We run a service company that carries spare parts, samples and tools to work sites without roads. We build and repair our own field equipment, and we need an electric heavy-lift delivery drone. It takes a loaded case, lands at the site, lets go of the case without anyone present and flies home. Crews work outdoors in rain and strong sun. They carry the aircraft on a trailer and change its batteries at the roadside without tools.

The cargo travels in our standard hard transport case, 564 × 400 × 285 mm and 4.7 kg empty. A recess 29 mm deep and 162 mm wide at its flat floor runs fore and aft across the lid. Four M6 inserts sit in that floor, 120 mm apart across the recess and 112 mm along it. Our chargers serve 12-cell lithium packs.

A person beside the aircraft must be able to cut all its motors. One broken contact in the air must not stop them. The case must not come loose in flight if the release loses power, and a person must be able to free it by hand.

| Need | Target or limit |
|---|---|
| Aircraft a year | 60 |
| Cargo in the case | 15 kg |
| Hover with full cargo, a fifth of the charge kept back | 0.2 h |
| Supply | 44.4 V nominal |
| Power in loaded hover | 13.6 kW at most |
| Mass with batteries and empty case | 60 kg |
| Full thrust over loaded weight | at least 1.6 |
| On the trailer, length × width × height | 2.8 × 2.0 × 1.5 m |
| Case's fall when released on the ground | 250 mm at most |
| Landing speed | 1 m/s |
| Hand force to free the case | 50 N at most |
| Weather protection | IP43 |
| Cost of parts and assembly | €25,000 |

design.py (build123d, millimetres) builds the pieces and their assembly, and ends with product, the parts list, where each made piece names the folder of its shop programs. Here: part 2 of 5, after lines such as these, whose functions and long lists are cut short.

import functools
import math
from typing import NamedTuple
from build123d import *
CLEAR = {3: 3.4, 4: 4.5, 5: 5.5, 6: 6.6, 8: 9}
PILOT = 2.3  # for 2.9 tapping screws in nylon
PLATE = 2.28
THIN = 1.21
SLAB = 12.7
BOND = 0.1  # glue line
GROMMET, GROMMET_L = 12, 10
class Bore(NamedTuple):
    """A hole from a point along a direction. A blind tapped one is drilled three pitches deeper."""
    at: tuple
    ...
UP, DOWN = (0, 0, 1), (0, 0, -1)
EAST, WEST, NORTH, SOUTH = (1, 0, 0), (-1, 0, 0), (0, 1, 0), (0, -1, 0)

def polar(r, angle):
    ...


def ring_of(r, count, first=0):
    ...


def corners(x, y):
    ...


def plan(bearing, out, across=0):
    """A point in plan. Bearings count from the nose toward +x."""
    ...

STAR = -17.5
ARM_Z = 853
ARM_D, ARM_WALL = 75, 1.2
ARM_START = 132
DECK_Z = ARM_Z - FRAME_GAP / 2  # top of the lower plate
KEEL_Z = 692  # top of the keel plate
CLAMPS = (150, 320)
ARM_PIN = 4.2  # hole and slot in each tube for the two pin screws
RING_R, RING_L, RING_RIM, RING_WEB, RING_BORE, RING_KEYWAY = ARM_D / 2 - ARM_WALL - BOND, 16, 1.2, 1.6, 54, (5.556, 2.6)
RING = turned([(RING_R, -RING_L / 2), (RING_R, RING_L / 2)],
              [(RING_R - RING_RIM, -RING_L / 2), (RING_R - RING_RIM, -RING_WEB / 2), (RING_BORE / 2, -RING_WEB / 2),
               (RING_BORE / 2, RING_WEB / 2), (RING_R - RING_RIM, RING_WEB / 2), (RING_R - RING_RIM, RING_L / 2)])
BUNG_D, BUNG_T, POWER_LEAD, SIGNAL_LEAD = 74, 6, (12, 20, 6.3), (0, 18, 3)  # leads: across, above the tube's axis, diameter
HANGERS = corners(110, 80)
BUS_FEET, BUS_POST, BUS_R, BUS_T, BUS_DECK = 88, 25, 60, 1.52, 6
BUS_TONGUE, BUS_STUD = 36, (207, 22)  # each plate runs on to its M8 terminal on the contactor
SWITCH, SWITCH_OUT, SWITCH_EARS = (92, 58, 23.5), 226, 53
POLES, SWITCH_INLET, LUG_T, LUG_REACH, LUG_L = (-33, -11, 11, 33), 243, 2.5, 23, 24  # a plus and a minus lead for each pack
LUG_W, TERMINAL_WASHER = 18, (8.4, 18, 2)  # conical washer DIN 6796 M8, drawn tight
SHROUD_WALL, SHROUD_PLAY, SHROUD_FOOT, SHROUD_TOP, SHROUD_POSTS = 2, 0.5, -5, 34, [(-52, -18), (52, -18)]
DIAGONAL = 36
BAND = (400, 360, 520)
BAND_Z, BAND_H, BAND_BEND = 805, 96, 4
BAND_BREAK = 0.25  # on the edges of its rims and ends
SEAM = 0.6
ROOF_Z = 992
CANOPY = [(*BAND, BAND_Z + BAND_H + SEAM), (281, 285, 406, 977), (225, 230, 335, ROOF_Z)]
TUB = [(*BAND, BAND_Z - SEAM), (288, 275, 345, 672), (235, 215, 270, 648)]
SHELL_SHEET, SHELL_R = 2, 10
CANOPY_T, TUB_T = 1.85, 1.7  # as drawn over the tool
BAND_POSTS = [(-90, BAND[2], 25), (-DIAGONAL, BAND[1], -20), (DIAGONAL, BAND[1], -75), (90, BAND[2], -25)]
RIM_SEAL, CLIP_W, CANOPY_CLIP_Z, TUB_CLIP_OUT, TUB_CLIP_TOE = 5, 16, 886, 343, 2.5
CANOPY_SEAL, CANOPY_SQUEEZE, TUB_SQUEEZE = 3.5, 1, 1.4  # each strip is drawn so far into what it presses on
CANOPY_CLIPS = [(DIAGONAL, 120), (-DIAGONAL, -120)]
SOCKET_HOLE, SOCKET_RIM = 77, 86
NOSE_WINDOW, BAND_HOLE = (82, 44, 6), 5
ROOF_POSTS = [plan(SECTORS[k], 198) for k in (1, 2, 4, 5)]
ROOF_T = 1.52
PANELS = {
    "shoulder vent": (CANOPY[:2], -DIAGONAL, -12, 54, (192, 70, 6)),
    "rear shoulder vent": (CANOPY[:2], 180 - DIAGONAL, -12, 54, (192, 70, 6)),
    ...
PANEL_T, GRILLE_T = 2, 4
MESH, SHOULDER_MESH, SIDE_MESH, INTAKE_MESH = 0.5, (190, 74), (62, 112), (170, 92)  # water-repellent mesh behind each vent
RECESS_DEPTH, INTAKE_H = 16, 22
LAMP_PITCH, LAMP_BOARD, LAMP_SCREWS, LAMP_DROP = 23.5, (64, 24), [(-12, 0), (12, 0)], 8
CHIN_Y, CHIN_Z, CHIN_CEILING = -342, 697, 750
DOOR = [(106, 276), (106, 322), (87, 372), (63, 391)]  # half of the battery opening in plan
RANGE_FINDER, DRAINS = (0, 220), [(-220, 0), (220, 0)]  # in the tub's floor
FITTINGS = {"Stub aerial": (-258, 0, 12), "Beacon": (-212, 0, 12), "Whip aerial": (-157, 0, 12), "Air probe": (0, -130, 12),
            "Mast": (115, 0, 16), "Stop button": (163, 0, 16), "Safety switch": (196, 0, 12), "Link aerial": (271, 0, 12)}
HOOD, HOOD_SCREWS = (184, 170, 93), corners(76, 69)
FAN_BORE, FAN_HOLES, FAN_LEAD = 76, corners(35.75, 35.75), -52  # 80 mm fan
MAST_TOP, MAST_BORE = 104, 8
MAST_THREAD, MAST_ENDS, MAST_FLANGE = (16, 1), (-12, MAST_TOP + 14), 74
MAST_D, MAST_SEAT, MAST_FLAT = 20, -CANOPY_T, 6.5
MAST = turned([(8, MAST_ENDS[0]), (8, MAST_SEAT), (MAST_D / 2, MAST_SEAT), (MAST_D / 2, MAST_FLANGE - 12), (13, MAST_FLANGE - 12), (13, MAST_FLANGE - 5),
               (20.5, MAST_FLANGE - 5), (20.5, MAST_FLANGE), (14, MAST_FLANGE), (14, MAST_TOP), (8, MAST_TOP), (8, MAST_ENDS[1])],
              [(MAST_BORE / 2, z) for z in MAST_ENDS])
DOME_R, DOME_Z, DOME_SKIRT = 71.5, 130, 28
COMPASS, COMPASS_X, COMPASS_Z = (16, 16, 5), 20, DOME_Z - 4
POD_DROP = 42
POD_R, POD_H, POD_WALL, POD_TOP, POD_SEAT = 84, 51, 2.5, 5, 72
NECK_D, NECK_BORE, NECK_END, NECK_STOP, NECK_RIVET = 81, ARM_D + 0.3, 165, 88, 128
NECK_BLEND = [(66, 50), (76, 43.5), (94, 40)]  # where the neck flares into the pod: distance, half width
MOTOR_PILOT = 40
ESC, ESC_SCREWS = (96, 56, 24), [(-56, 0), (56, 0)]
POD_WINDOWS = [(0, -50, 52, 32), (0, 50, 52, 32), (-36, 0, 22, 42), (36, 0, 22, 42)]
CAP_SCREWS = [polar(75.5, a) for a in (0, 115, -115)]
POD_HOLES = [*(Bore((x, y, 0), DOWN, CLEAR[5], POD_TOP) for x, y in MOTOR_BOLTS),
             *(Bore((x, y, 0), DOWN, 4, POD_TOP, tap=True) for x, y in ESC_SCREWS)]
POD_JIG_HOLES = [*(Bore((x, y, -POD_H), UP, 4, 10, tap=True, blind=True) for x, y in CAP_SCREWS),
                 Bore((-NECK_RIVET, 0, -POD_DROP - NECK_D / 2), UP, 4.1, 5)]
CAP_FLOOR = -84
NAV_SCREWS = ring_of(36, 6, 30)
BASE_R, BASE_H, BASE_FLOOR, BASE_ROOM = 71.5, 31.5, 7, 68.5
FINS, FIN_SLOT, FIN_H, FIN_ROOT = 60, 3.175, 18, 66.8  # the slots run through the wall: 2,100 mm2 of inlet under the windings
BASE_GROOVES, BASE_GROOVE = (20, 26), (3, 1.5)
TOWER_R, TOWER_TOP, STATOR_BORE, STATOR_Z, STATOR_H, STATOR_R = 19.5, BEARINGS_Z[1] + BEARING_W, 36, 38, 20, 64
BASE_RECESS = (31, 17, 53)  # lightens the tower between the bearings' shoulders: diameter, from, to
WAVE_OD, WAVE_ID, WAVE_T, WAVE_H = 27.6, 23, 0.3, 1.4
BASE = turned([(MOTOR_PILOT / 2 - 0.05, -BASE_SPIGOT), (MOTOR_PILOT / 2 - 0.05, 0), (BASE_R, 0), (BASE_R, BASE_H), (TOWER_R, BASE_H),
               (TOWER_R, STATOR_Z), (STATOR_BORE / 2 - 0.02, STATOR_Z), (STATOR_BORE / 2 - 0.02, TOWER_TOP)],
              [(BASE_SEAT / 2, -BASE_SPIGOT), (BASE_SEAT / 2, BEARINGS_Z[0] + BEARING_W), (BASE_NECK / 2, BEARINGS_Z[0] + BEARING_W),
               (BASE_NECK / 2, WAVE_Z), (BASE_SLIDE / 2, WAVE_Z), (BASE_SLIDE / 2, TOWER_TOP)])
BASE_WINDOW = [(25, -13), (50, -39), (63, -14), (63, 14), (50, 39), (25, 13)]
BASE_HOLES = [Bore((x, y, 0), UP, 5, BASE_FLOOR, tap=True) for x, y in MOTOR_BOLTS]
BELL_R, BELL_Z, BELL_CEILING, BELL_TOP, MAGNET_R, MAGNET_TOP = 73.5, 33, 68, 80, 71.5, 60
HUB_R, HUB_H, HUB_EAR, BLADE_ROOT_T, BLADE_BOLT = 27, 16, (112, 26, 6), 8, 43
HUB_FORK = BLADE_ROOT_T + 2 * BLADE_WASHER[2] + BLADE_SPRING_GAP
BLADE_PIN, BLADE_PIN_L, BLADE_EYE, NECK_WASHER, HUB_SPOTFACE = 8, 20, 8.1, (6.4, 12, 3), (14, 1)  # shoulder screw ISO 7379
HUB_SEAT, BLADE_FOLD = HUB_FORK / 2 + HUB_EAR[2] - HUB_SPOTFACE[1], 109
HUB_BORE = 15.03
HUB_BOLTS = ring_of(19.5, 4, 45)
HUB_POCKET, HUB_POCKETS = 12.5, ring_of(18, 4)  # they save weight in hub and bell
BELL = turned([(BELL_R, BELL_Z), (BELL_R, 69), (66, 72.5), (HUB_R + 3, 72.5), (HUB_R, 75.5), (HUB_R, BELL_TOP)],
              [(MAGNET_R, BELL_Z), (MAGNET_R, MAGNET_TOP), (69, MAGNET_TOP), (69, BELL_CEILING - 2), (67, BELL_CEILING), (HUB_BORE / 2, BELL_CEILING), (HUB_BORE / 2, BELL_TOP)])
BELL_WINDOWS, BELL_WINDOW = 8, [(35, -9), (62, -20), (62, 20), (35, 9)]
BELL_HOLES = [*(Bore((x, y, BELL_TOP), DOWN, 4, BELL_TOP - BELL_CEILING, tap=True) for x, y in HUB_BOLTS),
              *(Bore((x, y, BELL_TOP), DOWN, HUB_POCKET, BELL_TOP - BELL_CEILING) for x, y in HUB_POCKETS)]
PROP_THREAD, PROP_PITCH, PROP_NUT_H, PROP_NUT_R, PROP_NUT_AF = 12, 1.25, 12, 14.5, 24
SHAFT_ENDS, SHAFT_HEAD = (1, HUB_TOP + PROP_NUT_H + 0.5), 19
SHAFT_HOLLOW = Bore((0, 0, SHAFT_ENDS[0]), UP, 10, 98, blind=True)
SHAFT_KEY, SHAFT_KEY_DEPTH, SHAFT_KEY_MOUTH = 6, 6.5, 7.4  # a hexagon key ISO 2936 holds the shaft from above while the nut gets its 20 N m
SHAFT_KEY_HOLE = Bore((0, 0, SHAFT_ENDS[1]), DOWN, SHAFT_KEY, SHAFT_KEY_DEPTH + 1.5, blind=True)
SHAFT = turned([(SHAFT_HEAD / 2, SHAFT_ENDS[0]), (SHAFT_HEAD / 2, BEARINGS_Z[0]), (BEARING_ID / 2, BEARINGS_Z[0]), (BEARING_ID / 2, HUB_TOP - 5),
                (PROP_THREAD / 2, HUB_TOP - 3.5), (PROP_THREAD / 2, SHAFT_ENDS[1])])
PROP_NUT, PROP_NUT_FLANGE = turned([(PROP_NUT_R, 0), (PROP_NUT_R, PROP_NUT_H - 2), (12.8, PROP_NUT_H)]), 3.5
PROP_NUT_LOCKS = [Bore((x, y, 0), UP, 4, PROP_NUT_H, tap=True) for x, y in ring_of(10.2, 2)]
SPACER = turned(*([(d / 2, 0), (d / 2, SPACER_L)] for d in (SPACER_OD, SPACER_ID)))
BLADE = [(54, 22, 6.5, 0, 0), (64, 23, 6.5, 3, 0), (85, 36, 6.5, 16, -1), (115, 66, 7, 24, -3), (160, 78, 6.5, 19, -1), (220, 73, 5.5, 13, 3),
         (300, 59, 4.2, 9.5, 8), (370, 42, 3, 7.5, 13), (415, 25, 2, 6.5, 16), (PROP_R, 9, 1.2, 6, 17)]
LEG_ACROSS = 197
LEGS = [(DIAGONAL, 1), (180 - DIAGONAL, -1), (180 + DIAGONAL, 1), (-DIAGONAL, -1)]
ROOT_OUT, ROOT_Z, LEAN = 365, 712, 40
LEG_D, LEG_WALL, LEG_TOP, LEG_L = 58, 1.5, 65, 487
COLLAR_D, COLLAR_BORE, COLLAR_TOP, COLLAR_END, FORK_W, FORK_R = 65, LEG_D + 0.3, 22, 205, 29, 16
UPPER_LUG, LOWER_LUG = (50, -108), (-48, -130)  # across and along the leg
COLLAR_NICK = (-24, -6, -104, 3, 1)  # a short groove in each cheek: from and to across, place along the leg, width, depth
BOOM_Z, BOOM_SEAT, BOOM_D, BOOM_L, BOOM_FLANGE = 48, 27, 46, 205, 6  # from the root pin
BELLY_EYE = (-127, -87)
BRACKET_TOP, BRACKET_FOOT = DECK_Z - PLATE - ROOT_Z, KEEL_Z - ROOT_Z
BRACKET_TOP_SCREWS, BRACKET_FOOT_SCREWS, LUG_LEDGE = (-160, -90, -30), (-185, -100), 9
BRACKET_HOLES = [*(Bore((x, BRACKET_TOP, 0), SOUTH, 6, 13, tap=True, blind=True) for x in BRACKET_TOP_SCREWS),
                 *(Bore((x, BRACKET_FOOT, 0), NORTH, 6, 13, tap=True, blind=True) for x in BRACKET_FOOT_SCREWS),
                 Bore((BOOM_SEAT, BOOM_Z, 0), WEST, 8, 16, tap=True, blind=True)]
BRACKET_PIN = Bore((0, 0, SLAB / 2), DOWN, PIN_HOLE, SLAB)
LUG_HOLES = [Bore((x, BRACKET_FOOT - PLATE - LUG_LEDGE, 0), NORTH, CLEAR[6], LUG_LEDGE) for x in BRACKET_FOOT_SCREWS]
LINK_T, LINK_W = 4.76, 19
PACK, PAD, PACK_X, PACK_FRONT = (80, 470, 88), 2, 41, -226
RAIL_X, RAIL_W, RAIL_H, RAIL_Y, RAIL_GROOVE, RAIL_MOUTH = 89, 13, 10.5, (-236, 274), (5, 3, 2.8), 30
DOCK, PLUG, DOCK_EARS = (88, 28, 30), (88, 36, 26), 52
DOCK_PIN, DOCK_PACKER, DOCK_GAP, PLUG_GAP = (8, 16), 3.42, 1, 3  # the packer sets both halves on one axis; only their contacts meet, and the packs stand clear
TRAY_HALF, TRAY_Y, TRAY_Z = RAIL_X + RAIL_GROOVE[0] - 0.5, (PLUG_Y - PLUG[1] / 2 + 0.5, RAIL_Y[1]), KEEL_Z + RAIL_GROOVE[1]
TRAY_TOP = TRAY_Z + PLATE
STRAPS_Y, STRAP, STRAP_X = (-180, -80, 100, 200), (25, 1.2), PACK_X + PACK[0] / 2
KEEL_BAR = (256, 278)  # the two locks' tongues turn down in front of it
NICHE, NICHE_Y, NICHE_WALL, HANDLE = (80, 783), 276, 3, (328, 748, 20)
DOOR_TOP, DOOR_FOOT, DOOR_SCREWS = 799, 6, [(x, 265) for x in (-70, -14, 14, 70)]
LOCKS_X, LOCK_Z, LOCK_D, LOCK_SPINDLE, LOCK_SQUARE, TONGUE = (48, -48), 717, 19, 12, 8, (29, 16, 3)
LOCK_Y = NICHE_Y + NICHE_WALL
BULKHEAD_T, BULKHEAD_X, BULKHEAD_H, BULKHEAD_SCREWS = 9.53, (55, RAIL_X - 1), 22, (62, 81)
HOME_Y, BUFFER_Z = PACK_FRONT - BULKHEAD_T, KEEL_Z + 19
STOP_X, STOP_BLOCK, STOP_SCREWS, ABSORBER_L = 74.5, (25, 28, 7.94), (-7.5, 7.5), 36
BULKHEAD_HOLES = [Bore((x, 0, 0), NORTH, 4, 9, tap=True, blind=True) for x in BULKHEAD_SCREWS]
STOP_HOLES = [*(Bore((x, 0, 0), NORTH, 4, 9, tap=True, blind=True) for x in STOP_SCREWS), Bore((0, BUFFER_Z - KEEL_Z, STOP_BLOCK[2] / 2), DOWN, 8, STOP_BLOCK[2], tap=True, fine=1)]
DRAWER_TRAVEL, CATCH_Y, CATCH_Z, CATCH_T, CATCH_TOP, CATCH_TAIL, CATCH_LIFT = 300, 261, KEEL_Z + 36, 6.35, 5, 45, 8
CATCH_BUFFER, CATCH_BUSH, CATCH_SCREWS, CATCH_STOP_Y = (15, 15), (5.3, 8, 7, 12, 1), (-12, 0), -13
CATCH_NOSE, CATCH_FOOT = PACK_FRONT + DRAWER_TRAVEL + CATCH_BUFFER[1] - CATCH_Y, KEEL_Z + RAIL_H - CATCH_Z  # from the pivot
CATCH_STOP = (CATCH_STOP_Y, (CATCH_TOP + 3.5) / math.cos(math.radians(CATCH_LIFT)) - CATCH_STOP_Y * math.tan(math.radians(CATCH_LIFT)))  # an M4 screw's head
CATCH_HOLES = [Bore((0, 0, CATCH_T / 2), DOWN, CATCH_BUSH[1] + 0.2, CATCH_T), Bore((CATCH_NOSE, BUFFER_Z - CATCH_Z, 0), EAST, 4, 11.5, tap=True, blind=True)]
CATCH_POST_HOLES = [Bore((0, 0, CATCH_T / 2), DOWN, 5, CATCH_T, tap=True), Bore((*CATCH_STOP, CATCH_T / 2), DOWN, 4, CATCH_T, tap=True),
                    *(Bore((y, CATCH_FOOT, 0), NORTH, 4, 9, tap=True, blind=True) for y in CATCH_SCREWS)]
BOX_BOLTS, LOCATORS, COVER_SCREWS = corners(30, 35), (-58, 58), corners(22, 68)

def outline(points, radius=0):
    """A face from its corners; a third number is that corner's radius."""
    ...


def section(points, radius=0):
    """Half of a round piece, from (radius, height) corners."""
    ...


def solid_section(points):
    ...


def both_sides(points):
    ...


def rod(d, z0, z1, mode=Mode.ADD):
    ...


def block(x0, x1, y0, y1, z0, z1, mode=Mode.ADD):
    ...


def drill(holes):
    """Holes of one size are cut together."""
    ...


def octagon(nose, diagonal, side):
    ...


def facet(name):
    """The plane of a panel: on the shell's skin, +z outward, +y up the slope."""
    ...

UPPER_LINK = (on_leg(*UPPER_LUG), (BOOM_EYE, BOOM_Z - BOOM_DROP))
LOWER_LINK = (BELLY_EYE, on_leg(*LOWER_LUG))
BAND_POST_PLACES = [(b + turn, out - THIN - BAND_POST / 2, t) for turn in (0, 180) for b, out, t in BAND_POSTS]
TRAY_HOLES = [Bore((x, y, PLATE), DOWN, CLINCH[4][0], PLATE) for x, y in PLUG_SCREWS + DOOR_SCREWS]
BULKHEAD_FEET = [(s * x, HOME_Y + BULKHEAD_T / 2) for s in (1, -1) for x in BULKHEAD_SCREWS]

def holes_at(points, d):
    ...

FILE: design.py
def bulkhead_face():
    """Its ear reaches out over the rail."""
    (inner, outer), ear = BULKHEAD_X, KEEL_Z + RAIL_H + 1 - TRAY_TOP
    return outline([(inner, 0, 1), (outer, 0, 1), (outer, ear, 1), (TRAY_HALF, ear, 1), (TRAY_HALF, BULKHEAD_H, 2), (inner, BULKHEAD_H, 6)])


def make_pack_bulkhead():
    with BuildPart() as bulkhead:
        extrude(bulkhead_face(), BULKHEAD_T / 2, both=True)
        drill(BULKHEAD_HOLES)
    return bulkhead.part


def stop_block_face():
    width, height, _ = STOP_BLOCK
    return outline(both_sides([(width / 2, 0, 1), (width / 2, height, 9)]))


def make_stop_block():
    with BuildPart() as stop:
        extrude(stop_block_face(), STOP_BLOCK[2] / 2, both=True)
        drill(STOP_HOLES)
    return stop.part


def catch_face():
    """Origin on its pivot, which lies above the nose, so a blow presses it onto the rail; going in, the ear runs under its sloping back."""
    heel, brow = CATCH_NOSE + 18, CATCH_FOOT + 17
    return outline([(CATCH_NOSE, CATCH_FOOT, 1), (heel, CATCH_FOOT, 6), (-14, -7.5, 20), (6, -7.5, 8), (CATCH_TAIL, 1, 3), (CATCH_TAIL, 9, 3), (-3, 7.5, 6), (-7, CATCH_TOP, 1),
                    (-24, CATCH_TOP, 20), (heel + 8, brow - 5, 10), (heel - 2, brow, 4), (CATCH_NOSE, brow, 1)])


def make_drawer_catch():
    with BuildPart() as catch:
        extrude(catch_face(), CATCH_T / 2, both=True)
        drill(CATCH_HOLES)
    return catch.part


def catch_post_face():
    front, top = CATCH_SCREWS[0] - 7, CATCH_STOP[1] + 6
    return outline([(front, CATCH_FOOT, 1), (7, CATCH_FOOT, 1), (7, 4, 6), (CATCH_STOP_Y + 3, top, 5), (front, top, 5)])


def make_catch_post():
    with BuildPart() as post:
        extrude(catch_post_face(), CATCH_T / 2, both=True)
        drill(CATCH_POST_HOLES)
    return post.part


def make_dock_packer():
    with BuildPart() as packer:
        with BuildSketch():
            SlotOverall(2 * DOCK_EARS + 14, 16)
            SlotOverall(2 * DOCK_EARS - 18, 7, mode=Mode.SUBTRACT)
            holes_at([(-DOCK_EARS, 0), (DOCK_EARS, 0)], CLEAR[4])
        extrude(amount=DOCK_PACKER)
    return packer.part


def make_battery_tray():
    with BuildPart() as tray:
        with BuildSketch():
            add(outline(both_sides([(DOCK_EARS + 8, TRAY_Y[0]), (DOCK_EARS + 8, HOME_Y, 1.5), (BULKHEAD_X[1], HOME_Y), (TRAY_HALF, PACK_FRONT + 10), (TRAY_HALF, TRAY_Y[1])]), 4))
            holes_at(BULKHEAD_FEET, CLEAR[4])
            with Locations(*((s * (STRAP_X + 0.8), y) for s in (-1, 1) for y in STRAPS_Y)):
                SlotOverall(STRAP[0] + 5, 3, rotation=90, mode=Mode.SUBTRACT)
            with Locations((0, PACK_FRONT + PACK[1] / 2)), GridLocations(2 * PACK_X - 4, 66, 2, 7):
                RectangleRounded(66, 54, 10, mode=Mode.SUBTRACT)
            with Locations(*((x - math.copysign(8, x), KEEL_BAR[0] - TONGUE[2]) for x in LOCKS_X)):
                RectangleRounded(36, 2 * TONGUE[2] + 2, 1, mode=Mode.SUBTRACT)
        extrude(amount=PLATE)
        drill(TRAY_HOLES)
    return tray.part


def make_bus_plate():
    """The minus plate is the plus plate turned over."""
    (out, across), half, hexagon = BUS_STUD, BUS_TONGUE / 2, ring_of(BUS_R / math.cos(math.pi / 6), 6)
    root = hexagon[0][0] - half * math.tan(math.pi / 6)
    tongue = [(root, -half), (out - 31, -half), (out - 7, across - 12), (out + 12, across - 12), (out + 12, across + 12), (out - 27, across + 12), (out - 43, half), (root, half)]
    with BuildPart() as plate:
        with BuildSketch():
            add(outline(tongue + hexagon[1:], 8))
            Circle(28, mode=Mode.SUBTRACT)
            holes_at([BUS_STUD], CLEAR[8])
        extrude(amount=BUS_T)
    return plate.part


BUS_EARS = [Bore((x, y, BUS_DECK), DOWN, CLEAR[4], BUS_DECK) for x, y in ring_of(BUS_FEET, 3, 60)]


def bus_carrier_face():
    with BuildSketch() as face:
        RegularPolygon(BUS_R, 6, major_radius=False)
        with PolarLocations(BUS_FEET - 18, 3, 60):
            SlotCenterToCenter(36, 14)
        Rectangle(BUS_STUD[0] - 17, BUS_TONGUE + 2, align=(Align.MIN, Align.CENTER))
        fillet([v for v in face.vertices() if abs(math.hypot(v.X, v.Y) - BUS_FEET) > 10], 5)
        Circle(26, mode=Mode.SUBTRACT)
    return face.face()


def make_bus_carrier():
    """Insulates the two bus plates from each other and from the frame, and bears the heat of soldering."""
    with BuildPart() as carrier:
        extrude(bus_carrier_face(), BUS_DECK, UP)
        drill(BUS_EARS)
    return carrier.part


def shroud_plan():
    """The four lugs' pockets, and the wall round them; origin under the contactor's middle."""
    eye, half = SWITCH_OUT - SWITCH_INLET, LUG_W / 2 + SHROUD_PLAY
    pockets = [Pos(x, eye - LUG_REACH / 2) * outline(corners(half, LUG_REACH / 2 + half), 2) for x in POLES]
    return pockets, Pos(0, eye - LUG_REACH / 2) * outline(corners(POLES[-1] + half + SHROUD_WALL, LUG_REACH / 2 + half + SHROUD_WALL), 2 + SHROUD_WALL)


def make_terminal_shroud():
    """Each battery lug lies in a pocket that keeps it from turning, and its barrel in a shaft that leads past the plate's edge."""
    (pockets, wall_face), side = shroud_plan(), -SWITCH[1] / 2 - SHROUD_PLAY
    with BuildPart() as shroud:
        extrude(Pos(0, 0, SHROUD_FOOT) * wall_face, SHROUD_TOP - SHROUD_FOOT)
        block(-SWITCH[0], SWITCH[0], side, 0, SHROUD_FOOT, SWITCH[2], Mode.SUBTRACT)
        for x, y in SHROUD_POSTS:
            block(math.copysign(POLES[-1], x), x, y - 2, y + 2, SWITCH[2], SHROUD_TOP)
        for pocket in pockets:
            extrude(Pos(0, 0, SHROUD_FOOT) * pocket, SHROUD_TOP - SHROUD_FOOT, mode=Mode.SUBTRACT)
        block(-POLES[-1] - LUG_W / 2 - 1, POLES[-1] + LUG_W / 2 + 1, side - SHROUD_WALL, side, SHROUD_FOOT, SWITCH[2] - SHROUD_PLAY)
        with Locations(*SHROUD_POSTS):
            rod(8, 0, SHROUD_TOP)
            rod(PILOT, 0, 10, Mode.SUBTRACT)
            rod(PILOT, SHROUD_TOP - 10, SHROUD_TOP, Mode.SUBTRACT)
    return shroud.part


def make_terminal_cover():
    with BuildPart() as cover:
        with BuildSketch():
            add(shroud_plan()[1])
            with Locations((0, SHROUD_POSTS[0][1])):
                SlotCenterToCenter(math.dist(*SHROUD_POSTS), 9)
            holes_at(SHROUD_POSTS, CLEAR[3])
        extrude(amount=SHROUD_WALL)
    return cover.part


# Body

def socket_length(slant):
    return SOCKET_HOLE / math.cos(math.radians(slant)) + 2 * THIN * math.tan(math.radians(slant)) + 1


# Where the three front arms pass the band: facet's bearing, place across it, slant of the arm
SOCKETS = [(f, BAND[1] * math.tan(math.radians(b - f)), b - f) for f, b in ((-DIAGONAL, STAR), (DIAGONAL, STAR + 60), (-DIAGONAL, STAR - 60))]


def wall(bearing, out, across=0, z=ARM_Z):
    """An upright plane, +z outward and +y up."""
    return Plane((*plan(bearing, out, across), z), polar(1, bearing), plan(bearing, 1))


def make_side_band():
    """Front half of the waist; the rear half is the same piece, turned round."""
    with BuildPart() as band:
        with BuildSketch(Plane.XY.offset(-BAND_H / 2)):
            add(outline(octagon(*BAND), BAND_BEND + THIN))
            add(outline(octagon(*(d - THIN for d in BAND)), BAND_BEND), mode=Mode.SUBTRACT)
            with Locations((0, BAND[0] - SEAM / 2)):
                Rectangle(3 * BAND[2], 2 * BAND[0], mode=Mode.SUBTRACT)
        extrude(amount=BAND_H)
        rims, ends = band.faces().filter_by(Axis.Z), band.faces().group_by(Axis.Y)[-1]
        chamfer([edge for edge in (rims + ends).edges() if edge.length > 2 * THIN], BAND_BREAK)
        for bearing, across, slant in SOCKETS:
            with BuildSketch(wall(bearing, BAND[1], across, 0)):
                SlotOverall(socket_length(abs(slant)), SOCKET_HOLE)
            extrude(amount=3, both=True, mode=Mode.SUBTRACT)
        with BuildSketch(wall(0, BAND[0], 0, 0)):
            RectangleRounded(*NOSE_WINDOW)
        extrude(amount=3, both=True, mode=Mode.SUBTRACT)
        with Locations(*(wall(*post, 0) for post in BAND_POSTS), *(wall(b, BAND[1], t, CANOPY_CLIP_Z - ARM_Z) for b, t in CANOPY_CLIPS)):
            Cylinder(BAND_HOLE / 2, 6, mode=Mode.SUBTRACT)
    return band.part


def arm_socket(slant):
    """Dark rim that closes the band round a tube."""
    rim = SOCKET_RIM - SOCKET_HOLE
    with BuildPart() as socket:
        with BuildSketch():
            SlotOverall(socket_length(abs(slant)) + rim, SOCKET_RIM)
        extrude(amount=5)
        chamfer(socket.edges().group_by(Axis.Z)[-1], 1.5)
        with Locations(Rot(0, slant, 0)):
            Cylinder(ARM_D / 2 + 0.4, 200, mode=Mode.SUBTRACT)
    return socket.part


def make_near_socket():
    return arm_socket(SOCKETS[0][2])


def make_square_socket():
    return arm_socket(SOCKETS[1][2])


def make_slanted_socket():
    return arm_socket(SOCKETS[2][2])


@functools.cache
def hull(rings, inset=0, past=0):
    """The faceted skin through the rings, moved in by inset, with round creases; past runs it on beyond the rim."""
    way = math.copysign(1, rings[-1][3] - rings[0][3])
    core = Solid.make_box(1400, 1400, 400, Plane((-700, -700, rings[-1][3] - way * (SHELL_R + 200) - 200)))
    for a, b in zip(rings, rings[1:]):
        for bearing, k in [(0, 0), (180, 0), (90, 2), (-90, 2), *((leg, 1) for leg, _ in LEGS)]:
            normal = Vector(*plan(bearing, abs(b[3] - a[3])), way * (a[k] - b[k])).normalized()
            core = core.split(Plane(Vector(*plan(bearing, a[k]), a[3]) - normal * SHELL_R, z_dir=normal), Keep.BOTTOM)
    core = core.split(Plane((0, 0, rings[0][3] - way * 30), z_dir=(0, 0, way)))
    skin = core.offset_3d(None, SHELL_R - inset, kind=Kind.ARC)
    return skin.split(Plane((0, 0, rings[0][3] - way * past), z_dir=(0, 0, way)))


def windows_of(rings):
    """The panels' windows in plan: the router cuts them upright."""
    faces = []
    for name, (pair, bearing, _, _, (w, h, r)) in PANELS.items():
        if rings[0] in pair:
            plane = facet(name)
            faces.append(Pos(plane.origin.X, plane.origin.Y) * Rot(0, 0, bearing) * outline(corners(w / 2, h / 2 * abs(plane.z_dir.Z)), r))
    return faces


ROOF_HOLES = [*((x, y, d + 0.5) for name, (x, y, d) in FITTINGS.items() if name != "Mast"), *((x, y, 5) for x, y in ROOF_POSTS + FAN_HOLES),
              *((x, y, 4) for x, y in HOOD_SCREWS), (0, FAN_LEAD, GROMMET)]
CANOPY_HOLES = [*ROOF_HOLES, (*FITTINGS["Mast"][:2], MAST_D + 0.5)]
BELLY_HOLES = [*((x, y, 12.5) for x, y in (*HANGERS, (0, LOCATORS[1]), RANGE_FINDER)), *((x, y, 4) for x, y in DRAINS)]


def canopy_cuts():
    return [*windows_of(CANOPY), Face(Wire.make_circle(FAN_BORE / 2))]


def tub_cuts():
    slots = [(ROOT_OUT - 82, ROOT_OUT + 12), (ROOT_OUT - 176, ROOT_OUT - 107)]  # for the leg bracket and the belly lug
    half = SLAB / 2 + 0.7
    return [*windows_of(TUB), outline(both_sides(DOOR), 5),
            *(outline([plan(b, out, hand * LEG_ACROSS + t) for out, t in ((near, -half), (far, -half), (far, half), (near, half))], 3.3) for b, hand in LEGS for near, far in slots)]


def shell(rings, thickness, cuts, holes):
    with BuildPart() as skin:
        add(hull(tuple(rings)))
        add(hull(tuple(rings), thickness, 1), mode=Mode.SUBTRACT)
        with BuildSketch():
            add(cuts)
            for x, y, d in holes:
                with Locations((x, y)):
                    Circle(d / 2)
        extrude(amount=2 * ROOF_Z, mode=Mode.SUBTRACT)
    return skin.part


def make_canopy():
    return shell(CANOPY, CANOPY_T, canopy_cuts(), CANOPY_HOLES)


def make_tub():
    return shell(TUB, TUB_T, tub_cuts(), BELLY_HOLES)


def rim_seal(rings, thickness, inset, width, radius, z0, z1):
    """Foam strip between a shell's inner face and the frame."""
    with BuildPart() as seal:
        with BuildSketch(Plane.XY.offset(z0)):
            add(outline(octagon(*(d - inset for d in BAND)), radius))
            add(outline(octagon(*(d - inset - width for d in BAND)), radius), mode=Mode.SUBTRACT)
        extrude(amount=z1 - z0)
        add(hull(tuple(rings), thickness, 10), mode=Mode.INTERSECT)
    return seal.part


def make_canopy_seal():
    return rim_seal(CANOPY, CANOPY_T, THIN - CANOPY_SQUEEZE, CANOPY_SEAL, BAND_BEND + CANOPY_SQUEEZE, CANOPY[0][3] - 6, CANOPY[0][3] + 6)


def make_tub_seal():
    """It runs over the heads of the band posts' screws."""
    top = DECK_Z - PLATE
    with BuildPart() as seal:
        add(rim_seal(TUB, TUB_T - TUB_SQUEEZE, THIN + 0.6, RIM_SEAL, 8, TUB[0][3] - 14, top))
        with Locations(*(plan(*place) for place in BAND_POST_PLACES)):
            rod(7.8, top - 2.3, top, Mode.SUBTRACT)
    return seal.part


def on_skin(rings, thickness, out):
    """The point of a shell's inner face, less the glue line, at that distance on a diagonal facet."""
    (_, d0, _, z0), (_, d1, _, z1) = rings[:2]
    slope = (z1 - z0) / (d0 - d1)
    return out, z0 + slope * (d0 - out) - math.copysign(thickness + BOND, slope) * math.hypot(1, slope)


def make_canopy_clip():
    """Reaches round the seal and down behind the band."""
    face, low, knee = BAND[1] - THIN, CANOPY_CLIP_Z - 8, CANOPY_CLIP_Z + 8
    near, far = (on_skin(CANOPY, CANOPY_T, face - inset) for inset in (RIM_SEAL + 2, 23))
    with BuildPart() as clip:
        extrude(Plane.XZ * outline([(face - 2, low), (face, low + 2), (face, knee), (near[0], knee), near, far, (far[0], far[1] - 4), (face - 12, knee + 6), (face - 12, low)]), CLIP_W / 2, both=True)
        with Locations(Plane((face, 0, CANOPY_CLIP_Z), z_dir=WEST)):
            rod(5, 0, 12, Mode.SUBTRACT)
    return clip.part


def make_tub_clip():
    """A wedge with a blunt toe, bonded to the tub and screwed to the lower plate."""
    top, back = DECK_Z - PLATE, TUB_CLIP_OUT - 5
    near, toe = (on_skin(TUB, TUB_T, out) for out in (TUB_CLIP_OUT + 9, back + TUB_CLIP_TOE))
    with BuildPart() as clip:
        extrude(Plane.XZ * outline([(back, top), (near[0], top), near, toe, (back, toe[1])]), CLIP_W / 2, both=True)
        with Locations((TUB_CLIP_OUT, 0)):
            rod(PILOT, top - 13, top, Mode.SUBTRACT)
    return clip.part


def make_battery_door():
    """The drawer's front: it laps over the tail opening, and its niche holds the handle and both locks."""
    (half, ceiling), (grip_y, grip_z, grip_d), skin = NICHE, HANDLE, hull(tuple(TUB), -PANEL_T - 0.4)
    with BuildPart() as door:
        add(skin)
        add(hull(tuple(TUB), -0.4, 1), mode=Mode.SUBTRACT)
        block(-half - PANEL_T, half + PANEL_T, NICHE_Y, BAND[0], TRAY_TOP, ceiling + PANEL_T)
        add(skin, mode=Mode.INTERSECT)
        with BuildSketch():
            add(outline(both_sides([(112, 270), (112, 324), (92, 376), (65, 397)]), 8))
        extrude(amount=DOOR_TOP, mode=Mode.INTERSECT)
        block(-half, half, LOCK_Y, BAND[0], TRAY_TOP + PANEL_T, ceiling, Mode.SUBTRACT)
        with Locations(Plane((0, grip_y, grip_z), z_dir=EAST)):
            rod(grip_d, -half - 1, half + 1)
            rod(grip_d - 5, -half - PANEL_T, half + PANEL_T, Mode.SUBTRACT)
        stop = PACK_FRONT + PACK[1] + 0.2  # the ribs' noses are the packs' rear stops
        for x, y in DOOR_SCREWS:
            side = math.copysign(1, abs(x) - PACK_X) * math.copysign(1, x)
            block(x - 6 * side, x + 8.5 * side, y - 6.5, LOCK_Y, TRAY_TOP, TRAY_TOP + DOOR_FOOT)
            rib = outline([(stop, TRAY_TOP), (LOCK_Y, TRAY_TOP), (LOCK_Y, ceiling - 20), (NICHE_Y, ceiling - 20), (stop, TRAY_TOP + 24)])
            extrude(Plane.YZ.offset(x + 7 * side) * rib, 1.5, both=True)
            with Locations((x, y)):
                rod(CLEAR[4], TRAY_TOP, TRAY_TOP + DOOR_FOOT, Mode.SUBTRACT)
        with Locations(*(Plane((x, NICHE_Y, LOCK_Z), z_dir=NORTH) for x in LOCKS_X)):
            rod(LOCK_D + 0.3, 0, NICHE_WALL, Mode.SUBTRACT)
    return door.part


def grille(size, count, pitch, slot, mesh):
    with BuildPart() as panel:
        with BuildSketch():
            RectangleRounded(*size, 5)
            with GridLocations(pitch, 0, count, 1):
                SlotOverall(*slot, rotation=90, mode=Mode.SUBTRACT)
        extrude(amount=GRILLE_T)
        with BuildSketch():
            RectangleRounded(mesh[0] + 1, mesh[1] + 1, 2)
        extrude(amount=MESH, mode=Mode.SUBTRACT)
    return panel.part


def make_shoulder_vent():
    return grille((204, 82), 13, 14.6, (70, 9), SHOULDER_MESH)


def make_side_vent():
    return grille((76, 124), 5, 12.5, (108, 7.5), SIDE_MESH)


def make_mesh(size):
    with BuildPart() as mesh:
        with BuildSketch():
            RectangleRounded(*size, 2)
        extrude(amount=MESH)
    return mesh.part


def make_intake():
    """A raised box with nine slots."""
    with BuildPart() as box:
        with BuildSketch():
            RectangleRounded(228, 122, 10)
        with BuildSketch(Plane.XY.offset(INTAKE_H)):
            RectangleRounded(212, 108, 8)
        loft()
        with BuildSketch():
            RectangleRounded(212, 106, 6)
        with BuildSketch(Plane.XY.offset(INTAKE_H - PANEL_T)):
            RectangleRounded(208, 104, 6)
        loft(mode=Mode.SUBTRACT)
        with BuildSketch():
            with Locations((0, -3)), GridLocations(18.5, 0, 9, 1):
                SlotOverall(76, 8, rotation=90)
        extrude(amount=INTAKE_H, mode=Mode.SUBTRACT)
        with Locations(*spots(corners(96, 44), INTAKE_H)):  # screw heads, in one piece with the bonded box
            add(Solid.revolve(solid_section([(3.8, -0.5), (3.8, 0.5), (3.2, 1.4), (1.9, 2.2)]), 360, Axis.Z))
        with BuildSketch(Plane.XY.offset(INTAKE_H + 0.8)):
            with Locations(*corners(96, 44)):
                RegularPolygon(1.25, 6, major_radius=False)
        extrude(amount=2, mode=Mode.SUBTRACT)
    return box.part


def make_shoulder_recess():
    with BuildPart() as cup:
        with BuildSketch():
            RectangleRounded(92, 84, 30)
        extrude(amount=PANEL_T / 2)
        with BuildSketch():
            RectangleRounded(76, 63, 24)
        extrude(amount=-RECESS_DEPTH - PANEL_T)
        with BuildSketch(Plane.XY.offset(-RECESS_DEPTH)):
            RectangleRounded(73, 60, 22.5)
        extrude(amount=30, mode=Mode.SUBTRACT)
        rod(12.4, -30, 0, Mode.SUBTRACT)
    return cup.part


PANEL_FITTINGS = [(-28, 10), (2, -14)]
ROCKER_AT = (32, 2)


def make_switch_panel():
    with BuildPart() as panel:
        with BuildSketch():
            RectangleRounded(126, 90, 9)
        extrude(amount=2 * PANEL_T)
        with BuildSketch(Plane.XY.offset(PANEL_T)):
            RectangleRounded(118, 82, 5)
        extrude(amount=PANEL_T, mode=Mode.SUBTRACT)
        with Locations(*PANEL_FITTINGS):
            rod(12.4, 0, PANEL_T, Mode.SUBTRACT)
        with Locations(ROCKER_AT):
            Box(22.2, 44.2, 10, mode=Mode.SUBTRACT)
    return panel.part


def make_lamp_bezel():
    with BuildPart() as bezel:
        with BuildSketch():
            RectangleRounded(80, 40, 8)
        extrude(amount=PANEL_T)
        with Locations(*LAMP_SCREWS):
            rod(6.5, -LAMP_DROP, 0)
            rod(PILOT, -LAMP_DROP, 0.6, Mode.SUBTRACT)
        with GridLocations(LAMP_PITCH, 0, 3, 1):
            rod(10.2, 0, PANEL_T, Mode.SUBTRACT)
    return bezel.part


NOSE_LENSES, NOSE_SCREWS, NOSE_DEPTH = [(-17, 24), (16, 30)], [(-35, 13), (35, -13)], 8


def make_camera_bezel():
    with BuildPart() as bezel:
        with BuildSketch():
            RectangleRounded(92, 54, 11)
        extrude(amount=5)
        chamfer(bezel.edges().group_by(Axis.Z)[-1], 1)
        with BuildSketch(Plane.XY.offset(PANEL_T)):
            RectangleRounded(84, 46, 8)
        extrude(amount=5, mode=Mode.SUBTRACT)
        with BuildSketch(Plane.XY.offset(PANEL_T)):
            SlotOverall(72, 37)
        extrude(amount=2)
        with Locations(*NOSE_SCREWS):
            rod(7, -NOSE_DEPTH, 0)
            rod(PILOT, -NOSE_DEPTH, 0.5, Mode.SUBTRACT)
        for x, d in NOSE_LENSES:
            with Locations((x, 0)):
                rod(d + 0.6, 0, 5, Mode.SUBTRACT)
    return bezel.part


CHIN_SCREWS = [(-16, 8), (16, 8)]

def make_chin_bay():
    """A niche in the tub's nose; the round camera hangs from its ceiling."""
    skin = facet("chin bay").offset(BOND)
    with BuildPart() as bay:
        block(-38, 38, CHIN_Y - 40, CHIN_Y + 38, CHIN_Z - 40, CHIN_CEILING + PANEL_T)
        split(bisect_by=skin, keep=Keep.BOTTOM)
        with BuildSketch(skin):
            with Locations((0, 8)):
                RectangleRounded(92, 140, 10)
        extrude(amount=PANEL_T)
        with BuildSketch(Plane.XY.offset(CHIN_CEILING)):
            with Locations((0, CHIN_Y)):
                Circle(30)
        extrude(amount=PANEL_T)
        block(-36, 36, CHIN_Y - 60, CHIN_Y + 36, CHIN_Z - 8, CHIN_CEILING, Mode.SUBTRACT)
        with Locations(*((x, CHIN_Y + y) for x, y in CHIN_SCREWS)):
            rod(CLEAR[3], CHIN_CEILING, CHIN_CEILING + PANEL_T, Mode.SUBTRACT)
        with Locations((0, CHIN_Y + 12)):
            rod(9, CHIN_CEILING, CHIN_CEILING + PANEL_T, Mode.SUBTRACT)
    return bay.part


def mast_key(play):
    """The section of the mast's two ends, with play all round."""
    with BuildSketch(mode=Mode.PRIVATE) as key:
        Circle(MAST_THREAD[0] / 2 + play)
        split(bisect_by=Plane.ZX.offset(MAST_FLAT + play), keep=Keep.BOTTOM)
    return key.face()


def make_roof_plate():
    """Ground plane for the aerials, and the backing for all that stands on the roof."""
    windows = [[(92, 26), (274, 26), (274, 38), (212, 84), (204, 44), (174, 44), (174, 108), (132, 120), (130, 134), (24, 134), (24, 84), (92, 84)],
               [(14, 70), (14, 48), (48, 48), (48, 12), (78, 12), (78, 56), (62, 70)]]
    with BuildPart() as plate:
        with BuildSketch():
            add(outline(octagon(152, 212, 296), 12))
            Circle(FAN_BORE / 2, mode=Mode.SUBTRACT)
            add([outline([(sx * x, sy * y) for x, y in window], 5) for sx, sy in corners(1, 1) for window in windows], mode=Mode.SUBTRACT)
            add(Pos(*FITTINGS["Mast"][:2]) * mast_key(0.1), mode=Mode.SUBTRACT)
            for x, y, d in ROOF_HOLES:
                holes_at([(x, y)], d)
        extrude(amount=ROOF_T)
    return plate.part


def make_fan_hood():
    """The finned box on the roof: the fan blows out through its slots, fore and aft."""
    w, d, h = HOOD
    with BuildPart() as hood:
        with BuildSketch():
            RectangleRounded(w, d, 26)
        with BuildSketch(Plane.XY.offset(h)):
            RectangleRounded(w - 18, d - 18, 22)
        loft()
        fillet(hood.edges().group_by(Axis.Z)[-1], 8)
        with BuildSketch():
            RectangleRounded(w - 4, d - 4, 24)
        with BuildSketch(Plane.XY.offset(h - 4)):
            RectangleRounded(w - 24, d - 24, 20)
        loft(mode=Mode.SUBTRACT)
        with BuildSketch(Plane.XZ):
            with Locations((0, 53)), GridLocations(10, 0, 13, 1):
                RectangleRounded(6.5, 54, 2)
        extrude(amount=d, both=True, mode=Mode.SUBTRACT)
        block(-10, 10, d / 2 - 5, d / 2, 0, 1, Mode.SUBTRACT)  # drain
        with Locations(*(Pos(x, y) * Rot(0, 0, math.degrees(math.atan2(y / abs(y), x / abs(x)))) for x, y in HOOD_SCREWS)):
            rod(9, 0, 12)
            block(0, 10.2, -2, 2, 0, 8)
            rod(PILOT, 0, 12, Mode.SUBTRACT)
    return hood.part


def make_mast():
    with BuildPart() as mast:
        revolve(section(MAST), Axis.Z)
        for z0, z1 in ((MAST_ENDS[0], MAST_SEAT), (MAST_TOP, MAST_ENDS[1])):
            block(-MAST_D, MAST_D, MAST_FLAT, MAST_D, z0, z1, Mode.SUBTRACT)
    return mast.part


def make_dome_base():
    """The compass lies in a pocket whose notch takes its lead, so it fits one way only."""
    h, floor, (w, d, t) = DOME_Z - MAST_TOP, COMPASS_Z - MAST_TOP - BOND, COMPASS
    with BuildPart() as base:
        block(COMPASS_X - w / 2 - 1.7, COMPASS_X + w / 2 + 1.7, -d / 2 - 1.7, d / 2 + 1.7, 0, floor + t)
        revolve(solid_section([(13, 0), (38, h + 2)]), Axis.Z, mode=Mode.INTERSECT)
        with BuildSketch(Plane.XY.offset(floor)):
            with Locations((COMPASS_X, 0)):
                Rectangle(w + 0.4, d + 0.4)
            with Locations((COMPASS_X - w / 2, 0)):
                Rectangle(6, 4)
        extrude(amount=t, mode=Mode.SUBTRACT)
        revolve(solid_section([(14, 0), (38, h), (DOME_R, h), (DOME_R, h + 1.5), (DOME_R - 1.6 - BOND, h + 1.5), (DOME_R - 1.6 - BOND, h + 6), (DOME_R - 3.5, h + 6),
                               (DOME_R - 3.5, h + 2), (36.5, h + 2), (16, 6), (11, 6), (11, 14)]), Axis.Z)
        extrude(mast_key(BOND), MAST_ENDS[1] - MAST_TOP, UP, mode=Mode.SUBTRACT)
    return base.part


def make_dome():
    with BuildPart() as dome:
        with BuildSketch(Plane.XZ):
            for r, mode in ((DOME_R, Mode.ADD), (DOME_R - 1.6, Mode.SUBTRACT)):
                add(outline([(0, 0, 0), (r, 0, 0), (r, DOME_SKIRT + r, r - 0.5), (0, DOME_SKIRT + r, 0)]), mode=mode)
        revolve(axis=Axis.Z)
    return dome.part


# Pod, motor and propeller

NECK = Plane((0, 0, -POD_DROP), NORTH, WEST)


def pod_outside():
    with BuildPart() as pod:
        revolve(solid_section([(POD_R, -POD_H), (POD_R, -2, 1), (POD_SEAT + 1, -1), (POD_SEAT, 0)]), Axis.Z)
        for out, half in NECK_BLEND:
            with BuildSketch(NECK.offset(out)):
                Ellipse(half, NECK_D / 2 - 0.6)
        loft()
        split(bisect_by=Plane.XY.offset(-POD_H))
        with Locations(NECK):
            rod(NECK_D, 0, NECK_END)
    return pod.part


def pod_room():
    """What the lower half of the die forms: the cup's inside between its three screw bosses, and the windows."""
    with BuildPart() as room:
        revolve(section([(0, -2 * POD_H), (POD_R - POD_WALL, -2 * POD_H), (POD_R - POD_WALL, -POD_TOP, 1.5), (0, -POD_TOP)]), Axis.Z)
        with BuildSketch(Plane.XY.offset(-POD_H)):
            with Locations(*(Rot(0, 0, math.degrees(math.atan2(y, x))) * Pos(math.hypot(x, y) + 5, 0) for x, y in CAP_SCREWS)):
                SlotOverall(20, 10)
        extrude(amount=POD_H, mode=Mode.SUBTRACT)
        with BuildSketch(Plane.XY.offset(-POD_TOP - 1)):
            for x, y, w, d in POD_WINDOWS:
                with Locations((x, y)):
                    RectangleRounded(w, d, 10)
        extrude(amount=POD_TOP + 3)
    return room.part


def neck_room(stock=0):
    with BuildPart() as room:
        with Locations(NECK):
            rod(NECK_BORE - 2 * stock, NECK_STOP, NECK_END)
            rod(ARM_D - 5, 60, NECK_END)
    return room.part


def make_pod():
    with BuildPart() as pod:
        add(pod_outside())
        add(pod_room(), mode=Mode.SUBTRACT)
        add(neck_room(), mode=Mode.SUBTRACT)
        rod(MOTOR_PILOT, -POD_TOP, 0, Mode.SUBTRACT)
        drill(POD_HOLES + POD_JIG_HOLES)
    return pod.part


CAP_SKIN = [(56, CAP_FLOOR), (66, -78), (80, -62), (POD_R, -POD_H)]


def boss(d, z0, z1, mode=Mode.ADD):
    """A round boss or pin with a degree of draft, d across at its free end z1."""
    root = d / 2 + abs(z1 - z0) * math.tan(math.radians(1))
    add(Solid.revolve(solid_section([(root, z0), (d / 2, z1)]), 360, Axis.Z), mode=mode)


@functools.cache
def pod_cap_outside():
    """The chamfered underside of the pod, which runs on into the neck."""
    with BuildPart() as cap:
        with Locations(NECK):
            rod(NECK_D, 30, NECK_END)
        revolve(solid_section([(POD_R - 2, CAP_FLOOR), (POD_R, -POD_H)]), Axis.Z, mode=Mode.INTERSECT)
        revolve(solid_section(CAP_SKIN), Axis.Z)
        with Locations(*CAP_SCREWS):
            boss(8.4, CAP_FLOOR, -POD_H - 3, Mode.SUBTRACT)
    return cap.part


def pod_cap_room():
    with BuildPart() as saddle:
        with Locations(NECK):
            rod(NECK_D + 0.8, 0, NECK_END)
        revolve(solid_section([(POD_R - POD_WALL - 0.3, CAP_FLOOR), (POD_R - POD_WALL - 0.9, -POD_H)]), Axis.Z, mode=Mode.SUBTRACT)
    with BuildPart() as room:
        add(saddle.part)
        with Locations(NECK):
            rod(NECK_D - 4, 30, NECK_END)
        revolve(solid_section([(55.4, CAP_FLOOR + 2), (64.7, -76.4), (78.2, -61), (POD_R - 2.2, -POD_H)]), Axis.Z)
        with Locations(*CAP_SCREWS):
            boss(13.4, CAP_FLOOR, -POD_H, Mode.SUBTRACT)
            rod(CLEAR[4], -POD_H - 3, -POD_H)
        with Locations(*NAV_SCREWS):
            boss(6, CAP_FLOOR, CAP_FLOOR + 8, Mode.SUBTRACT)
            rod(PILOT, CAP_FLOOR, CAP_FLOOR + 8)
        with Locations((0, 0), (48, 0)):  # the lamp's leads, and a drain
            rod(6, CAP_FLOOR, CAP_FLOOR + 2)
        add(pod_cap_outside(), mode=Mode.INTERSECT)
    return room.part


def make_pod_cap():
    with BuildPart() as cap:
        add(pod_cap_outside())
        add(pod_cap_room(), mode=Mode.SUBTRACT)
    return cap.part


def base_windows():
    return [Rot(0, 0, 90 * k) * outline(BASE_WINDOW, 6) for k in range(4)]


def make_motor_base():
    with BuildPart() as base:
        revolve(section(BASE), Axis.Z)
        rod(*BASE_RECESS, Mode.SUBTRACT)
        with BuildSketch(Plane.XY.offset(BASE_FLOOR)):
            Circle(BASE_ROOM)
            Circle(TOWER_R, mode=Mode.SUBTRACT)
        extrude(amount=BASE_H, mode=Mode.SUBTRACT)
        for z in BASE_GROOVES:
            revolve(section([(BASE_R - BASE_GROOVE[1], z), (BASE_R + 1, z), (BASE_R + 1, z + BASE_GROOVE[0]), (BASE_R - BASE_GROOVE[1], z + BASE_GROOVE[0])]), Axis.Z, mode=Mode.SUBTRACT)
        with BuildSketch():
            add(base_windows())
        extrude(amount=BASE_FLOOR, mode=Mode.SUBTRACT)
        with BuildSketch():
            with PolarLocations(FIN_ROOT + 4, FINS):
                SlotOverall(8, FIN_SLOT)
        extrude(amount=FIN_H, mode=Mode.SUBTRACT)
        drill(BASE_HOLES)
    return base.part


def make_wave_washer():
    wave = (WAVE_H - WAVE_T) / 2
    rims = [Edge.make_spline([(*polar(d / 2, a), wave + wave * math.cos(math.radians(3 * a))) for a in range(0, 360, 10)], periodic=True) for d in (WAVE_ID, WAVE_OD)]
    with BuildPart() as washer:
        extrude(Face.make_surface_from_curves(*rims), WAVE_T, UP)
    return washer.part


def bell_windows():
    return [Rot(0, 0, 360 / BELL_WINDOWS * k) * outline(BELL_WINDOW, 4) for k in range(BELL_WINDOWS)]


def make_motor_bell():
    with BuildPart() as bell:
        revolve(section(BELL), Axis.Z)
        with BuildSketch(Plane.XY.offset(BELL_CEILING)):
            add(bell_windows())
        extrude(amount=BELL_TOP - BELL_CEILING, mode=Mode.SUBTRACT)
        drill(BELL_HOLES)
    return bell.part


def spanner_flats(across, z0, z1):
    for s in (-1, 1):
        block(-across, across, s * across / 2, s * across, z0, z1, Mode.SUBTRACT)


def make_motor_shaft():
    with BuildPart() as shaft:
        revolve(section(SHAFT), Axis.Z)
        drill([SHAFT_HOLLOW, SHAFT_KEY_HOLE])
        with BuildSketch(Plane.XY.offset(SHAFT_ENDS[1])):
            RegularPolygon(SHAFT_KEY / 2 + 0.03, 6, major_radius=False)
        extrude(amount=-SHAFT_KEY_DEPTH, mode=Mode.SUBTRACT)
        revolve(solid_section([(SHAFT_KEY_MOUTH / 2 - 2 * math.tan(math.pi / 6), SHAFT_ENDS[1] - 2), (SHAFT_KEY_MOUTH / 2, SHAFT_ENDS[1])]), Axis.Z, mode=Mode.SUBTRACT)
    return shaft.part


def make_bearing_spacer():
    with BuildPart() as spacer:
        revolve(section(SPACER), Axis.Z)
    return spacer.part


def make_propeller_nut():
    """Two set screws jam it against the hub, so it holds for either hand of rotation."""
    with BuildPart() as nut:
        revolve(section(PROP_NUT), Axis.Z)
        rod(PROP_THREAD, 0, PROP_NUT_H, Mode.SUBTRACT)
        spanner_flats(PROP_NUT_AF, PROP_NUT_FLANGE, PROP_NUT_H)
        drill(PROP_NUT_LOCKS)
    return nut.part


HUB_HOLES = [Bore((0, 0, HUB_H), DOWN, HUB_BORE, HUB_H, ream=True), *(Bore((x, y, HUB_H), DOWN, CLEAR[4], HUB_H) for x, y in HUB_BOLTS),
             *(Bore((x, 0, HUB_SEAT), DOWN, BLADE_EYE, HUB_SEAT - HUB_FORK / 2) for x in (-BLADE_BOLT, BLADE_BOLT)),
             *(Bore((x, y, 0), UP, HUB_POCKET, 10.5, blind=True) for x, y in HUB_POCKETS)]


def hub_ears():
    with BuildSketch() as ears:
        Circle(HUB_R)
        SlotOverall(*HUB_EAR[:2])
        fillet([v for v in ears.vertices() if abs(math.hypot(v.X, v.Y) - HUB_R) < 0.01 and abs(v.Y) > 1], 6)
    return ears.face()


def make_hub_half():
    """Two of these, face to face, hold the blade roots between their ears."""
    with BuildPart() as hub:
        rod(2 * HUB_R, 0, HUB_H)
        extrude(Pos(0, 0, HUB_FORK / 2) * hub_ears(), HUB_EAR[2], UP)
        with Locations((-BLADE_BOLT, 0), (BLADE_BOLT, 0)):
            rod(HUB_SPOTFACE[0], HUB_SEAT, HUB_H, Mode.SUBTRACT)
        drill(HUB_HOLES)
    return hub.part


def aerofoil(r, chord, thickness, pitch, rise):
    plane = Plane((r, 0, rise), (0, *polar(1, pitch)), EAST)
    camber = 0.035 * chord * (pitch > 5)
    stations = [(0.34, 0.8, 0.5), (0.15, 1, 0.95), (-0.15, 0.8, 0.9), (-0.42, 0.45, 0.5)]
    nose, tail = (0.42 * chord, 0), (-0.58 * chord, 0)
    sides = [Edge.make_spline([nose, *((x * chord, c * camber + s * t * thickness / 2) for x, t, c in stations), tail], parameters=[0, 0.12, 0.3, 0.58, 0.84, 1]) for s in (1, -1)]
    return plane * Face(Wire(sides))


@functools.cache
def make_blade_ccw():
    with BuildPart() as blade:
        loft([aerofoil(*station) for station in BLADE])
        with BuildSketch():
            with Locations((BLADE_BOLT + 3, 0)):
                RectangleRounded(32, 28, 10)
            holes_at([(BLADE_BOLT, 0)], BLADE_EYE)
        extrude(amount=BLADE_ROOT_T / 2, both=True)
    return blade.part


def make_blade_cw():
    with BuildPart() as blade:
        add(mirror(make_blade_ccw(), Plane.XZ, mode=Mode.PRIVATE))
    return blade.part


def make_blade_bolt():
    """Origin at the end of its ground shoulder, which alone bears on the blade and the ears."""
    r, head = BLADE_PIN / 2, BLADE_PIN_L + 5.5
    with BuildPart() as screw:
        revolve(solid_section([(2.4, -11), (3, -10.4), (3, -2.6), (2.3, -2.6), (2.3, 0), (r - 0.2, 0), (r, 0.2), (r, BLADE_PIN_L), (6.5, BLADE_PIN_L), (6.5, head - 0.5), (6, head)]), Axis.Z)
        with BuildSketch(Plane.XY.offset(head)):
            RegularPolygon(2, 6, major_radius=False)
        extrude(amount=-3.3, mode=Mode.SUBTRACT)
    return screw.part


def make_stator():
    """36 wound teeth on a laminated yoke with a spoked hub."""
    with BuildPart() as stator:
        with BuildSketch(Plane.XY.offset(STATOR_Z)):
            Circle(46)
            Circle(41, mode=Mode.SUBTRACT)
            Circle(STATOR_BORE / 2 + 4)
            with PolarLocations(31, 6):
                Rectangle(22, 4)
            Circle(STATOR_BORE / 2, mode=Mode.SUBTRACT)
            with PolarLocations(54, 36):
                Rectangle(18, 4)
            with PolarLocations(STATOR_R - 1.2, 36):
                Rectangle(2.1, 9)
        extrude(amount=STATOR_H)
        with PolarLocations(54, 36):
            block(-7, 7, -3.7, 3.7, STATOR_Z - 4, STATOR_Z + STATOR_H + 4)
    return stator.part


def make_magnet_ring():
    """42 magnets bonded in a steel ring."""
    with BuildPart() as ring:
        with BuildSketch(Plane.XY.offset(MAGNET_TOP - STATOR_H - 4)):
            Circle(MAGNET_R - 0.03)
            Circle(STATOR_R + 4, mode=Mode.SUBTRACT)
            with PolarLocations(STATOR_R + 2.7, 42):
                Rectangle(4.2, 8)
        extrude(amount=STATOR_H + 4)
    return ring.part


def make_speed_controller():
    with BuildPart() as unit:
        with BuildSketch():
            RectangleRounded(*ESC[:2], 5)
        extrude(amount=-ESC[2])
        with BuildSketch():
            SlotOverall(126, 14)
            holes_at(ESC_SCREWS, CLEAR[4])
        extrude(amount=-3)
    return unit.part


def make_navigation_lamp():
    with BuildPart() as lamp:
        revolve(solid_section([(15, -50), (17.5, -48), (23, -23), (22, -21), (30, -18), (31.5, -13), (29, -2.5), (40, -2.5), (40, 0)]), Axis.Z)
        with Locations(*NAV_SCREWS):
            rod(CLEAR[3], -2.5, 0, Mode.SUBTRACT)
    return lamp.part


def tube(d, wall_t, length, holes=()):
    with BuildPart() as stock:
        rod(d, 0, length)
        rod(d - 2 * wall_t, 0, length, Mode.SUBTRACT)
        drill(holes)
    return stock.part


def arm_tube(reach):
    """Roll-wrapped carbon, with a hole for the outer pin screw on top and one for the pod's rivet below. The slot in its end runs onto the inner pin screw, which sets reach and motor upright."""
    holes = [Bore((0, ARM_D / 2, CLAMPS[1] - ARM_START), SOUTH, ARM_PIN, 3), Bore((0, -ARM_D / 2, reach - NECK_RIVET - ARM_START), NORTH, 4.1, 3)]
    with BuildPart() as arm:
        add(tube(ARM_D, ARM_WALL, reach - NECK_STOP - ARM_START, holes))
        with BuildSketch(Plane.XZ):
            SlotCenterToCenter(2 * (CLAMPS[0] - ARM_START), ARM_PIN, rotation=90)
            Rectangle(8, 8, rotation=45)
        extrude(amount=-ARM_D, mode=Mode.SUBTRACT)
    return arm.part


def make_root_ring():
    with BuildPart() as ring:
        revolve(section(RING), Axis.Z)
        with BuildSketch(Plane.XZ.offset(-RING_R)):
            with Locations((0, -RING_L / 2)):
                SlotCenterToCenter(RING_L, RING_KEYWAY[0], rotation=90)
        extrude(amount=RING_KEYWAY[1], mode=Mode.SUBTRACT)
    return ring.part


def make_arm_bung():
    with BuildPart() as bung:
        with BuildSketch():
            Circle(BUNG_D / 2)
            holes_at(both_sides([POWER_LEAD[:2]]), POWER_LEAD[2])
            holes_at([SIGNAL_LEAD[:2]], SIGNAL_LEAD[2])
        extrude(amount=BUNG_T)
    return bung.part


# Legs

def bracket_face():
    with BuildSketch() as face:
        add(outline([(-172, BRACKET_TOP, 3), (-16, BRACKET_TOP, 3), (-14, BRACKET_TOP - 11, 7), (BOOM_SEAT, BOOM_Z + 29, 5), (BOOM_SEAT, BOOM_Z - 29, 5), (8, -16, 12),
                     (-80, BRACKET_FOOT, 5), (-196, BRACKET_FOOT, 3)]))
        windows = [[(-185, -9.5), (-90, -9.5), (-166, 79)], [(-158, 84), (-78, -9.5), (-18, 84)], [(-64, -8), (-19, -6), (0, 26), (-2, 86)]]  # the tub's skin meets the rib between the last two
        add([outline(window, 5.5) for window in windows], mode=Mode.SUBTRACT)
    return face.face()


def make_leg_bracket():
    """Stands between the lower plate and the keel plate; origin on the leg's root pin."""
    with BuildPart() as bracket:
        extrude(bracket_face(), SLAB / 2, both=True)
        drill([BRACKET_PIN, *BRACKET_HOLES])
    return bracket.part


LUG_EYES = [Bore((*BELLY_EYE, SLAB / 2), DOWN, 8, SLAB, tap=True), Bore((BELLY_EYE[0] - 29, BELLY_EYE[1] + 12, SLAB / 2), DOWN, 14, SLAB)]


def lug_face():
    top = BRACKET_FOOT - PLATE
    ledge = top - LUG_LEDGE
    with BuildSketch() as face:
        add(outline([(-194, top, 1), (-92, top, 1), (-92, ledge, 1), (-110, ledge, 5), (-110, -110, 14), (-173, -80, 8), (-173, ledge, 5), (-194, ledge, 1)]))
        add(outline([(-164, ledge), (-119, ledge), (-119, ledge - 19), (-164, ledge - 19)], 5.5), mode=Mode.SUBTRACT)
    return face.face()


def make_belly_lug():
    with BuildPart() as lug:
        extrude(lug_face(), SLAB / 2, both=True)
        drill(LUG_EYES + LUG_HOLES)
    return lug.part


def link(ends, slots):
    length = math.dist(*ends)
    with BuildPart() as strap:
        with BuildSketch():
            with Locations((length / 2, 0)):
                SlotCenterToCenter(length, LINK_W)
                pitch = (length - 26) / slots
                with GridLocations(pitch, 0, slots, 1):
                    SlotOverall(pitch - 7, 7, mode=Mode.SUBTRACT)
            holes_at([(0, 0), (length, 0)], 8.3)
        extrude(amount=LINK_T)
    return strap.part


def make_upper_link():
    return link(UPPER_LINK, 3)


def make_lower_link():
    return link(LOWER_LINK, 5)


def collar_outside():
    x0, x1, along, width, depth = COLLAR_NICK
    with BuildPart() as nicks:
        block(x0, x1, -COLLAR_D, COLLAR_D, along - width, along)
        rod(COLLAR_D - 2 * depth, -COLLAR_END, 0, Mode.SUBTRACT)
    with BuildPart() as collar:
        revolve(solid_section([(COLLAR_D / 2 + 2, -COLLAR_END), (COLLAR_D / 2 + 2, -COLLAR_END + 6), (COLLAR_D / 2, -COLLAR_END + 8), (COLLAR_D / 2, -COLLAR_TOP)]), Axis.Z)
        add(nicks.part, mode=Mode.SUBTRACT)
        with BuildSketch(Plane.XZ):
            add(outline([(-FORK_R - 6, -COLLAR_TOP - 1, 0), (FORK_R + 6, -COLLAR_TOP - 1, 0), (FORK_R - 2, FORK_R - 2, 13), (2 - FORK_R, FORK_R - 2, 13)]))
        extrude(amount=FORK_W / 2, both=True)
        with BuildSketch(Plane.XZ):
            for (x, z), r in ((UPPER_LUG, 4), (LOWER_LUG, 12)):
                root, tip = math.copysign(LEG_D / 2 + 1, x), x + math.copysign(14, x)
                add(outline([(root, z - 22, 0), (tip, z - 14, r), (tip, z + 14, r), (root, z + 17, 0)]))
        extrude(amount=SLAB / 2, both=True)
        block(LEG_D / 2 - 3, UPPER_LUG[0] + 14, -FORK_W / 2, FORK_W / 2, UPPER_LUG[1] - 24, UPPER_LUG[1] - 13)
    return collar.part


def collar_socket(stock=0):
    with BuildPart() as room:
        rod(COLLAR_BORE - 2 * stock, -COLLAR_END, -LEG_TOP)
        rod(LEG_D - 1.5, -COLLAR_END, -COLLAR_TOP - 5)
    return room.part


def collar_fork_gap():
    with BuildPart() as gap:
        block(-COLLAR_D / 2 + 6, COLLAR_D / 2 - 6, -SLAB / 2 - 0.25, SLAB / 2 + 0.25, -COLLAR_TOP, FORK_R + 2)
    return gap.part
